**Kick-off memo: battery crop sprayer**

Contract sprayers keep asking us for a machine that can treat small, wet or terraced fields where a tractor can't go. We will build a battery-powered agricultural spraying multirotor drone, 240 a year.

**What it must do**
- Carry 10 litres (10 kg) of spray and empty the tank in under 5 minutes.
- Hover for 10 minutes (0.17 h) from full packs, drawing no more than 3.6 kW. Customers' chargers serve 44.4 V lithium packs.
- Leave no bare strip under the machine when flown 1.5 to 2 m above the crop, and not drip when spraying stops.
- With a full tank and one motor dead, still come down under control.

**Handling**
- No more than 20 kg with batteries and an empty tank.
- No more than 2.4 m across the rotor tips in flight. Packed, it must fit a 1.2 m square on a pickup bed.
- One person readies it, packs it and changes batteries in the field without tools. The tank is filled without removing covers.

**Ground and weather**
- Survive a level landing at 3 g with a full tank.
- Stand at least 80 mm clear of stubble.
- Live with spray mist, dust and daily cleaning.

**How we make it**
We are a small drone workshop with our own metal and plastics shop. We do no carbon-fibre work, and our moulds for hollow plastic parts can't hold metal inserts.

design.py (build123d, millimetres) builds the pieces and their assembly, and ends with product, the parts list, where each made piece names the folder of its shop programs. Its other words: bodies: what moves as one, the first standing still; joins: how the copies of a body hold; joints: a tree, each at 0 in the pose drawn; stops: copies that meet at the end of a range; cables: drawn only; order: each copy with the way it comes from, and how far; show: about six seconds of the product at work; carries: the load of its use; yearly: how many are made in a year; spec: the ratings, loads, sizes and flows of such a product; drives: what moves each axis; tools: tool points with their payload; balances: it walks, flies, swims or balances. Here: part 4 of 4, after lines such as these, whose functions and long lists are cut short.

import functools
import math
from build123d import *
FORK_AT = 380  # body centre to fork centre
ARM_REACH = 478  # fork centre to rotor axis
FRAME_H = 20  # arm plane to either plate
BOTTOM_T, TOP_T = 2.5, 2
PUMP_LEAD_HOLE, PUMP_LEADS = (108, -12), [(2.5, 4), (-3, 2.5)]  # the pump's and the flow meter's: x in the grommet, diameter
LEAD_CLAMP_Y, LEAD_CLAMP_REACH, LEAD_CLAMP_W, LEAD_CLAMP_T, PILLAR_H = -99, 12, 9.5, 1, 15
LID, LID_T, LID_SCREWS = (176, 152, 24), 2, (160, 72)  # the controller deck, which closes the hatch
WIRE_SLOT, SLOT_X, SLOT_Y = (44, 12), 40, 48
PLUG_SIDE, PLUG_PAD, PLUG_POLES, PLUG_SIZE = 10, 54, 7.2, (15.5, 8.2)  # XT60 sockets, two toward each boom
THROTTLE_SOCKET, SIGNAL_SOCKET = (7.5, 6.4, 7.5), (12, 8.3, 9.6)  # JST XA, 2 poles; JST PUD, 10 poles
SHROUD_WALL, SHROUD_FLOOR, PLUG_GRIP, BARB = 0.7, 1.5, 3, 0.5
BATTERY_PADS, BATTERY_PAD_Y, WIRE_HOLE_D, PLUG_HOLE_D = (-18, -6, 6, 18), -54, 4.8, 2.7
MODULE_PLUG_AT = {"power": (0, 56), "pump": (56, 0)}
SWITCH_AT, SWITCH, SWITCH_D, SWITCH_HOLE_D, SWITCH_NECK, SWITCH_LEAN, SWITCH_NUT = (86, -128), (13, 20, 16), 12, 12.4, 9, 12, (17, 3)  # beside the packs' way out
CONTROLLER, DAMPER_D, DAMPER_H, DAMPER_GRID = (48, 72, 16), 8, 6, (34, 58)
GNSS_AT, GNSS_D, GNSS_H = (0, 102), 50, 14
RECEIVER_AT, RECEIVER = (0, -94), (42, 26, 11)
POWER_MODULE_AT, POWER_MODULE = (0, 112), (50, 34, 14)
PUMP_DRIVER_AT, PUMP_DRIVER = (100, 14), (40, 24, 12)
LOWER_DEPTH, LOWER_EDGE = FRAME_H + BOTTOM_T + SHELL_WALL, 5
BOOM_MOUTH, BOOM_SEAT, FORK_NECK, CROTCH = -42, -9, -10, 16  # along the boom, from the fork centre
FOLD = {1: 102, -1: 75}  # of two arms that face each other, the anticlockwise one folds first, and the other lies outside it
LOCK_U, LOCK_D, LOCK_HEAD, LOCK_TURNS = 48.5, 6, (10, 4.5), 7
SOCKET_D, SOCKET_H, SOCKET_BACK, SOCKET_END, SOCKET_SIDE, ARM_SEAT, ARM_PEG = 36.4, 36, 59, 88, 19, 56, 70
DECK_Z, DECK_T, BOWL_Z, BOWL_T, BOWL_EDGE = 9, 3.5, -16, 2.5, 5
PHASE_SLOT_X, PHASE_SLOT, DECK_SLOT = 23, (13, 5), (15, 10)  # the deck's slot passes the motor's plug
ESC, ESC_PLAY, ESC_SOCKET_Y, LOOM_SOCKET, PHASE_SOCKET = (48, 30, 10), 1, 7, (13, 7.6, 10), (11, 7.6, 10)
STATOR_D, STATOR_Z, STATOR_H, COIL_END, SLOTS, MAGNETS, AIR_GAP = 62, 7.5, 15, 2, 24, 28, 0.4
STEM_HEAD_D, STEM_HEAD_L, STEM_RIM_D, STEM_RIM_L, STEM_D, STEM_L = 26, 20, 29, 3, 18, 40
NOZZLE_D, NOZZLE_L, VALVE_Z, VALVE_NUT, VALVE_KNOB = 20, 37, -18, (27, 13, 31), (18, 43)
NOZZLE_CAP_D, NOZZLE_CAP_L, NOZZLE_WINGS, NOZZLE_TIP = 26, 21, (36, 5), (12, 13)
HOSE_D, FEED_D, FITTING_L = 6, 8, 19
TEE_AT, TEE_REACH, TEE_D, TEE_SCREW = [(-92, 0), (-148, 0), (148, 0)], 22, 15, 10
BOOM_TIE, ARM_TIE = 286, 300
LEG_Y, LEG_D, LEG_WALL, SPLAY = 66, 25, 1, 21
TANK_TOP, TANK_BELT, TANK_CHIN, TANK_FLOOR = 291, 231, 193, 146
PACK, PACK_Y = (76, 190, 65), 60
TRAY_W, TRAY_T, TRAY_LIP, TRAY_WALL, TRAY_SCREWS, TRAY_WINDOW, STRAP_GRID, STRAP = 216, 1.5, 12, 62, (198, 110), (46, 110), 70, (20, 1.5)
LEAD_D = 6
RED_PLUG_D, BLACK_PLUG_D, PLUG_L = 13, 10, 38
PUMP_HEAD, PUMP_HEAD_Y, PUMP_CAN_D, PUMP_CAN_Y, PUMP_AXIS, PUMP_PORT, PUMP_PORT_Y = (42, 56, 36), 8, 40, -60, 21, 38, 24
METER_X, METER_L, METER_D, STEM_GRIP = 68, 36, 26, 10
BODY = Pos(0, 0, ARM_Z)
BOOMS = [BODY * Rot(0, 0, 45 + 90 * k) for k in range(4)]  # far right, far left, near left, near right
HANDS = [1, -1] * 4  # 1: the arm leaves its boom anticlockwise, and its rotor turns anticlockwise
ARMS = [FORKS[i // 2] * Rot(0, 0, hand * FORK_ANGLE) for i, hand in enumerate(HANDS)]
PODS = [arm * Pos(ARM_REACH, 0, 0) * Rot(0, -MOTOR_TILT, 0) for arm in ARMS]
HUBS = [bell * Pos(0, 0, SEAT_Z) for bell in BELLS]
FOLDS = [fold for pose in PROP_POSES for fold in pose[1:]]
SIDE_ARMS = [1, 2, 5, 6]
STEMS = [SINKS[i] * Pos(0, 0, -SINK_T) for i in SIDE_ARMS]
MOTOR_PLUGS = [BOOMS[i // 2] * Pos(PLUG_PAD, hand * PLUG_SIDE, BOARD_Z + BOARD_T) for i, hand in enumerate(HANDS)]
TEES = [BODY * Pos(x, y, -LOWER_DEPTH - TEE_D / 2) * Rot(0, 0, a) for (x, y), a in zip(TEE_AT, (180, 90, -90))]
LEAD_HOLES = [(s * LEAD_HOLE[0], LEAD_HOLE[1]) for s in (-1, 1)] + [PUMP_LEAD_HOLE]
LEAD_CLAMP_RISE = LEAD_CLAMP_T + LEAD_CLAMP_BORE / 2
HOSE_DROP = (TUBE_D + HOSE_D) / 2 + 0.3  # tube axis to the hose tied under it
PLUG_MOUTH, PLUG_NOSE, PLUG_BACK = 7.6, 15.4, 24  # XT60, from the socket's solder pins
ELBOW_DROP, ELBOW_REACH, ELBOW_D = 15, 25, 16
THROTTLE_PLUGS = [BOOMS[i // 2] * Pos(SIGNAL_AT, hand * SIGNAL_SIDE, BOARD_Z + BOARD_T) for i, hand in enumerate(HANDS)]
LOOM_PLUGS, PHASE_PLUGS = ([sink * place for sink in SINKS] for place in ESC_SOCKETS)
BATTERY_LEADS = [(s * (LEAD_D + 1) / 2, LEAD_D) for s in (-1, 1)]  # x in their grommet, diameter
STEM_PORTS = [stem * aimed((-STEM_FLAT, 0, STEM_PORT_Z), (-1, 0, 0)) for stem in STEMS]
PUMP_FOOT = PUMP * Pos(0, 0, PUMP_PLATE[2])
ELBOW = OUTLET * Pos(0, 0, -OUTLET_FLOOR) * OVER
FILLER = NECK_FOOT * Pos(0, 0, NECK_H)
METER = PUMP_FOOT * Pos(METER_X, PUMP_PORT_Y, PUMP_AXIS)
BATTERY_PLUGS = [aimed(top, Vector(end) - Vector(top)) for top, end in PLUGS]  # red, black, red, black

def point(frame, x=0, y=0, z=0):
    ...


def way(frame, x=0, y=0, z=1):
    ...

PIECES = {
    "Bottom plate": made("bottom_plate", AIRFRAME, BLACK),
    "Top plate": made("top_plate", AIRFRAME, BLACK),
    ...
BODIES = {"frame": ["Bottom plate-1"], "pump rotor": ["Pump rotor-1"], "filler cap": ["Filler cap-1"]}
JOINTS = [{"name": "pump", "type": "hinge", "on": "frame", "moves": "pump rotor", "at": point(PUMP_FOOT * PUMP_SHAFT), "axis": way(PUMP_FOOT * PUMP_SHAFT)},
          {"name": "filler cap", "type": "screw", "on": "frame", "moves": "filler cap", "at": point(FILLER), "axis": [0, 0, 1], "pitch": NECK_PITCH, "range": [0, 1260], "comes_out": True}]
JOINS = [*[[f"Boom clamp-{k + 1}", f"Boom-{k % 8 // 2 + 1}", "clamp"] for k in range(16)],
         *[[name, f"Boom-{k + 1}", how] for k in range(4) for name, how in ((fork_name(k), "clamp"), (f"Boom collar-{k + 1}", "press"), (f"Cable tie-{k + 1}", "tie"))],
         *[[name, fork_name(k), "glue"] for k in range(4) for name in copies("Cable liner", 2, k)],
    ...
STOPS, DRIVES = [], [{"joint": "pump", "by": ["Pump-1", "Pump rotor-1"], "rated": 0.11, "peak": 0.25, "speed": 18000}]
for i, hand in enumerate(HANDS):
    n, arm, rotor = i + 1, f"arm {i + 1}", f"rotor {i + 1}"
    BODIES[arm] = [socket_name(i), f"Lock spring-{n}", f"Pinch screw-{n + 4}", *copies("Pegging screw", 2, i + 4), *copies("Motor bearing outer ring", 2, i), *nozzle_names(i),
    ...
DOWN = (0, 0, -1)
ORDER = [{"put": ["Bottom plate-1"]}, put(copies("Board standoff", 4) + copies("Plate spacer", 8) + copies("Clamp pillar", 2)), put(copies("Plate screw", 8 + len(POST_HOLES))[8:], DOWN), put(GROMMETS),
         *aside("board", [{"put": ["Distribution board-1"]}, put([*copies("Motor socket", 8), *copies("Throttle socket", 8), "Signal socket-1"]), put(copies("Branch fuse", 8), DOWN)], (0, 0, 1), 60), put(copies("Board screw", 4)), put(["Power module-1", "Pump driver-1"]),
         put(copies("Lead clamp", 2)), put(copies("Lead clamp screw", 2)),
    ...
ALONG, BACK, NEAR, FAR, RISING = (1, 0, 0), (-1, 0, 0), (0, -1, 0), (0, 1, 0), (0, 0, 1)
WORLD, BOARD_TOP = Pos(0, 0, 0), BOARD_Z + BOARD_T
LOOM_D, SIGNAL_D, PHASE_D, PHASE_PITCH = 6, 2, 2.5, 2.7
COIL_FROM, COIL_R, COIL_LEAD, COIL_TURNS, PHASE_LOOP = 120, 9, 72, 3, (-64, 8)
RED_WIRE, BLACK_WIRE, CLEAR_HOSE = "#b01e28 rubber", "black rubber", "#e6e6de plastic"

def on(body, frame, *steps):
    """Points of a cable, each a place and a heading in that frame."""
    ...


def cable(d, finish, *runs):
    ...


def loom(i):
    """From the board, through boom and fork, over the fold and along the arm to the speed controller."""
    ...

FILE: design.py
def phase_lead(i, y):
    """Down through the deck and round a loop in the arm tube, which lets the controller hang out of the mount to be plugged."""
    arm, bend, (x, r) = f"arm {i + 1}", 3 * PHASE_D + 0.5, PHASE_LOOP
    u, side = ARM_REACH + x, y + PHASE_PITCH
    return cable(PHASE_D, BLACK_WIRE, on(arm, PODS[i], ((-PHASE_SLOT_X, y, DECK_Z + STATOR_Z - COIL_END), DOWN), ((-PHASE_SLOT_X, y, DECK_Z), DOWN), ((-PHASE_SLOT_X - bend, y, DECK_Z - bend), BACK)),
                 on(arm, ARMS[i], ((u, side, r), BACK), ((u - r, side, 0), DOWN), ((u, side, -r), ALONG)), on(arm, PHASE_PLUGS[i], ((-y, 0, LOOM_SOCKET[2] + PLUG_GRIP), DOWN)))


def arm_cables(i):
    """The throttle pair leaves the loom under the hood of its XT60 plug."""
    throttle = cable(SIGNAL_D, "white rubber", on("frame", THROTTLE_PLUGS[i], ((0, 0, THROTTLE_SOCKET[2] + PLUG_GRIP), RISING)),
                     on("frame", MOTOR_PLUGS[i], ((2, 0, 3 * PLUG_SIZE[1]), ALONG), ((PLUG_BACK - 4, 0, PLUG_SIZE[1]), DOWN)))
    return [loom(i), throttle, *[phase_lead(i, s * PHASE_PITCH) for s in (-1, 0, 1)]]


def battery_leads(k):
    """Board to plug, and plug to pack."""
    finish, plug, (x, y), s = (RED_WIRE, BLACK_WIRE)[k % 2], BATTERY_PLUGS[k], LEAD_HOLES[k // 2], (-1, 1)[k % 2]
    through, x, end = x + BATTERY_LEADS[k % 2][0], x + s * LEAD_D / 2, point(plug, z=PLUG_L)
    clamped = [((x, LEAD_CLAMP_Y + side * LEAD_CLAMP_W / 2, PILLAR_H + LEAD_CLAMP_RISE - FRAME_H), NEAR) for side in (1, -1)]
    return [cable(LEAD_D, finish, on("frame", BODY, ((BATTERY_PADS[k], BATTERY_PAD_Y, BOARD_TOP + LEAD_D / 2), NEAR), *clamped, ((through, y, -FRAME_H), DOWN), ((through, y, -FRAME_H - BOTTOM_T), DOWN)), on("frame", plug, ((0, 0, 0), RISING))),
            cable(LEAD_D, finish, on("frame", plug, ((0, 0, PLUG_L), RISING)), on("frame", WORLD, ((end[0] + (-6, -6, 4, -6)[k], end[1] + 32, TANK_TOP + 5), FAR), ((x * 1.2, PACK_Y - PACK[1] / 2, TANK_TOP + 2 * TRAY_LIP), FAR)))]

def nozzle_hose(n):
    """From a side tee, under a boom, round the fold and under the arm to its nozzle."""
    i = SIDE_ARMS[n]
    boom, arm, hand = BOOMS[i // 2], f"arm {i + 1}", HANDS[i]
    sx, sy = (math.copysign(1, v) for v in way(boom, 1, 0, 0)[:2])
    x, z = TEE_AT[2][0], -LOWER_DEPTH - TEE_D / 2
    return cable(HOSE_D, CLEAR_HOSE, on("frame", BODY, ((sx * x, sy * (TEE_REACH - 4), z), (0, sy, 0)), ((sx * (x + 4), sy * LEG_Y, z), (0, sy, 0)), ((sx * (x + 8), sy * 135, z + 2), (sx, 3 * sy, 0.4))),
                 on("frame", boom, ((BOOM_TIE, 0, -HOSE_DROP), ALONG), ((FORK_AT + BOOM_MOUTH, 0, -30), (1, hand * 0.1, -0.1))),
                 on(arm, ARMS[i], ((SOCKET_END + 50, 0, -30), (1, 0, 0.1)), ((ARM_TIE, 0, -HOSE_DROP), ALONG)), on(arm, STEM_PORTS[n], ((0, 0, FITTING_L + 10), DOWN), ((0, 0, 6), DOWN)))


LID_Z = FRAME_H + TOP_T + LID_T / 2
CONTROLLER_Z, SOCKETS_Y = LID_Z + LID_T / 2 + DAMPER_H + CONTROLLER[2] / 2, CONTROLLER[1] / 2 - 1
PUMP_LEAD_X, METER_LEAD_X = (PUMP_LEAD_HOLE[0] + x for x, _ in PUMP_LEADS)
DOWN_THE_SIDE = [((140, -12, 330), (1, 0, -2)), ((176, -12, TANK_BELT), DOWN), ((130, -25, 180), (-3, -1, -2))]
CABLES = [
    *[wire for i in range(8) for wire in arm_cables(i)], *[lead for k in range(4) for lead in battery_leads(k)],
    cable(3, "grey rubber", on("frame", BODY, ((0, 0, BOARD_TOP + SIGNAL_SOCKET[2] + PLUG_GRIP), RISING), ((0, -24, 14), NEAR), ((0, -SLOT_Y, LID_Z), RISING), ((0, -SOCKETS_Y, CONTROLLER_Z), FAR))),  # eight throttle signals
    *[cable(SIGNAL_D, finish, on("frame", BODY, ((x, MODULE_PLUG_AT["power"][1], BOARD_TOP), RISING), ((x, 70, 3), FAR), ((x, POWER_MODULE_AT[1] - POWER_MODULE[1] / 2, 8 - FRAME_H), FAR))) for x, finish in ((-2, RED_WIRE), (2, BLACK_WIRE))],
    *[cable(SIGNAL_D, finish, on("frame", BODY, ((MODULE_PLUG_AT["pump"][0], y, BOARD_TOP), RISING), ((65, y + 5, 1), (2, 1, 0)), ((PUMP_DRIVER_AT[0] - PUMP_DRIVER[0] / 2, y + 12, 8 - FRAME_H), (1, 0, -1)))) for y, finish in ((-2, RED_WIRE), (2, BLACK_WIRE))],
    cable(3, BLACK_WIRE, on("frame", BODY, ((-10, POWER_MODULE_AT[1], POWER_MODULE[2] - FRAME_H), RISING), ((-10, 80, 10), NEAR), ((-10, SLOT_Y, LID_Z), RISING), ((-10, SOCKETS_Y, CONTROLLER_Z), NEAR))),  # 5 V
    cable(3, BLACK_WIRE, on("frame", BODY, ((0, GNSS_AT[1] - GNSS_D / 2, FRAME_H + TOP_T + 6), NEAR), ((8, SOCKETS_Y, CONTROLLER_Z), NEAR))),
    cable(3, BLACK_WIRE, on("frame", BODY, ((12, RECEIVER_AT[1] + RECEIVER[1] / 2, FRAME_H + TOP_T + 6), FAR), ((12, -SOCKETS_Y, CONTROLLER_Z), FAR))),
    cable(SIGNAL_D, BLACK_WIRE, on("frame", BODY, ((*SWITCH_AT, SWITCH[2] - FRAME_H), RISING), ((40, -85, 10), (-1, 1, 0)), ((6, -SLOT_Y, LID_Z), RISING), ((6, -SOCKETS_Y, CONTROLLER_Z), FAR))),  # safety switch
    cable(SIGNAL_D, "white rubber", on("frame", BODY, ((CONTROLLER[0] / 2, 8, CONTROLLER_Z), ALONG), ((SLOT_X, 10, LID_Z), DOWN), ((65, 12, 12), ALONG), ((PUMP_DRIVER_AT[0] - 8, PUMP_DRIVER_AT[1], PUMP_DRIVER[2] - FRAME_H), DOWN))),
    cable(PUMP_LEADS[0][1], BLACK_WIRE, on("frame", BODY, ((PUMP_LEAD_X, PUMP_DRIVER_AT[1], PUMP_DRIVER[2] - FRAME_H), RISING), ((PUMP_LEAD_X, PUMP_LEAD_HOLE[1], -8), DOWN), ((PUMP_LEAD_X, PUMP_LEAD_HOLE[1], -40), DOWN)),
          on("frame", WORLD, *DOWN_THE_SIDE), on("frame", PUMP_FOOT, ((PUMP_CAN_D / 2, PUMP_CAN_Y + 10, PUMP_AXIS), BACK))),  # 12 V to the pump, two cores
    cable(PUMP_LEADS[1][1], BLACK_WIRE, on("frame", BODY, ((CONTROLLER[0] / 2, -12, CONTROLLER_Z), ALONG), ((SLOT_X, -12, LID_Z), DOWN), ((70, -12, 10), ALONG), ((METER_LEAD_X, PUMP_LEAD_HOLE[1], -16), DOWN), ((METER_LEAD_X, PUMP_LEAD_HOLE[1], -40), DOWN)),
          on("frame", Pos(0, -8, 0), *DOWN_THE_SIDE), on("frame", METER, ((0, -4 - METER_D / 2, 0), FAR))),  # flow meter
    cable(FEED_D, CLEAR_HOSE, on("frame", ELBOW, ((ELBOW_REACH - 15, 0, ELBOW_DROP), ALONG), ((ELBOW_REACH + 10, 0, ELBOW_DROP), ALONG)), on("frame", WORLD, ((126, -75, 135), (0, -8, 3))), on("frame", METER, ((METER_L / 2, 0, 0), BACK))),
    cable(FEED_D, CLEAR_HOSE, on("frame", PUMP_FOOT, ((-PUMP_PORT, PUMP_PORT_Y, PUMP_AXIS), BACK)),
          on("frame", WORLD, ((-94, -148, 163), (-6, 1, 1)), ((-148, -124, 184), (-2, 2, 1)), ((-165, -60, 200), (-1, 8, 2)), ((-173, -20, 240), (1, 1, 5)),
             ((-142, 4, 308), (2, 1, 2)), ((-104, 42, 336), (1, 3, 1)), ((-95, 68, 361), RISING)),
          on("frame", TEES[0], ((0, -TEE_REACH - 18, 0), FAR), ((0, 4 - TEE_REACH, 0), FAR))),
    cable(HOSE_D, CLEAR_HOSE, on("frame", TEES[0], ((TEE_REACH - 4, 0, 0), ALONG)), on("frame", TEES[1], ((0, 4 - TEE_REACH, 0), FAR))),
    cable(HOSE_D, CLEAR_HOSE, on("frame", TEES[0], ((4 - TEE_REACH, 0, 0), BACK)), on("frame", TEES[2], ((0, 4 - TEE_REACH, 0), FAR))),
    *[nozzle_hose(n) for n in range(4)]]

OPENED = {f"blade {k // 2 + 1}{'ab'[k % 2]}": -fold for k, fold in enumerate(FOLDS)}
product = {
    "name": "Eight-rotor crop spraying drone, 10 litres",
    "yearly": 240,
    "pieces": PIECES,
    "bodies": BODIES,
    "joins": JOINS,
    "joints": JOINTS,
    "stops": STOPS,
    "drives": DRIVES,
    "tools": [{"on": "Tank-1", "at": [0, 0, TANK_BELT], "payload_kg": 10}],
    "balances": True,  # it flies
    "cables": CABLES,
    "order": ORDER,
    "carries": [{"on": ["Tank-1"], "newtons": 98}],
    "show": [{"move": {f"lock {n}": 360 * LOCK_TURNS for n in range(1, 9)}, "seconds": 0.3},
             *[{"move": {f"fold {i + 1}": share * FOLD[hand] for i in range(8) if HANDS[i] == hand}, "seconds": 0.7} for hand, share in ((1, 1), (-1, 1), (-1, 0), (1, 0))],
             {"move": {f"lock {n}": 0 for n in range(1, 9)}, "seconds": 0.3},
             {"move": OPENED, "seconds": 0.8},
             {"move": {"pump": 3600, **{f"rotor {n}": 2160 for n in range(1, 9)}}, "seconds": 2.6, "steady": True}],
    "spec": {"grams": 15800,
             "loads": [{"on": f"Hub-{i + 1}", "newtons": 67, "way": way(HUBS[i]), "at": point(HUBS[i])} for i in (0, 1)],  # full thrust of a boom's two rotors
             "volts": 44.4, "watts": 3600, "run_hours": 0.17,
             "flows": [{"of": "water", "bar": 0.02, "in": point(FILLER, z=-5), "out": point(ELBOW, ELBOW_REACH - 3, 0, ELBOW_DROP), "bore": 3},
                       {"of": "water", "bar": 3, "in": point(STEM_PORTS[0], z=FITTING_L - 5), "out": point(STEMS[0], z=2 - STEM_L - NOZZLE_L - NOZZLE_CAP_L - NOZZLE_TIP[1]), "bore": 1}]},
}
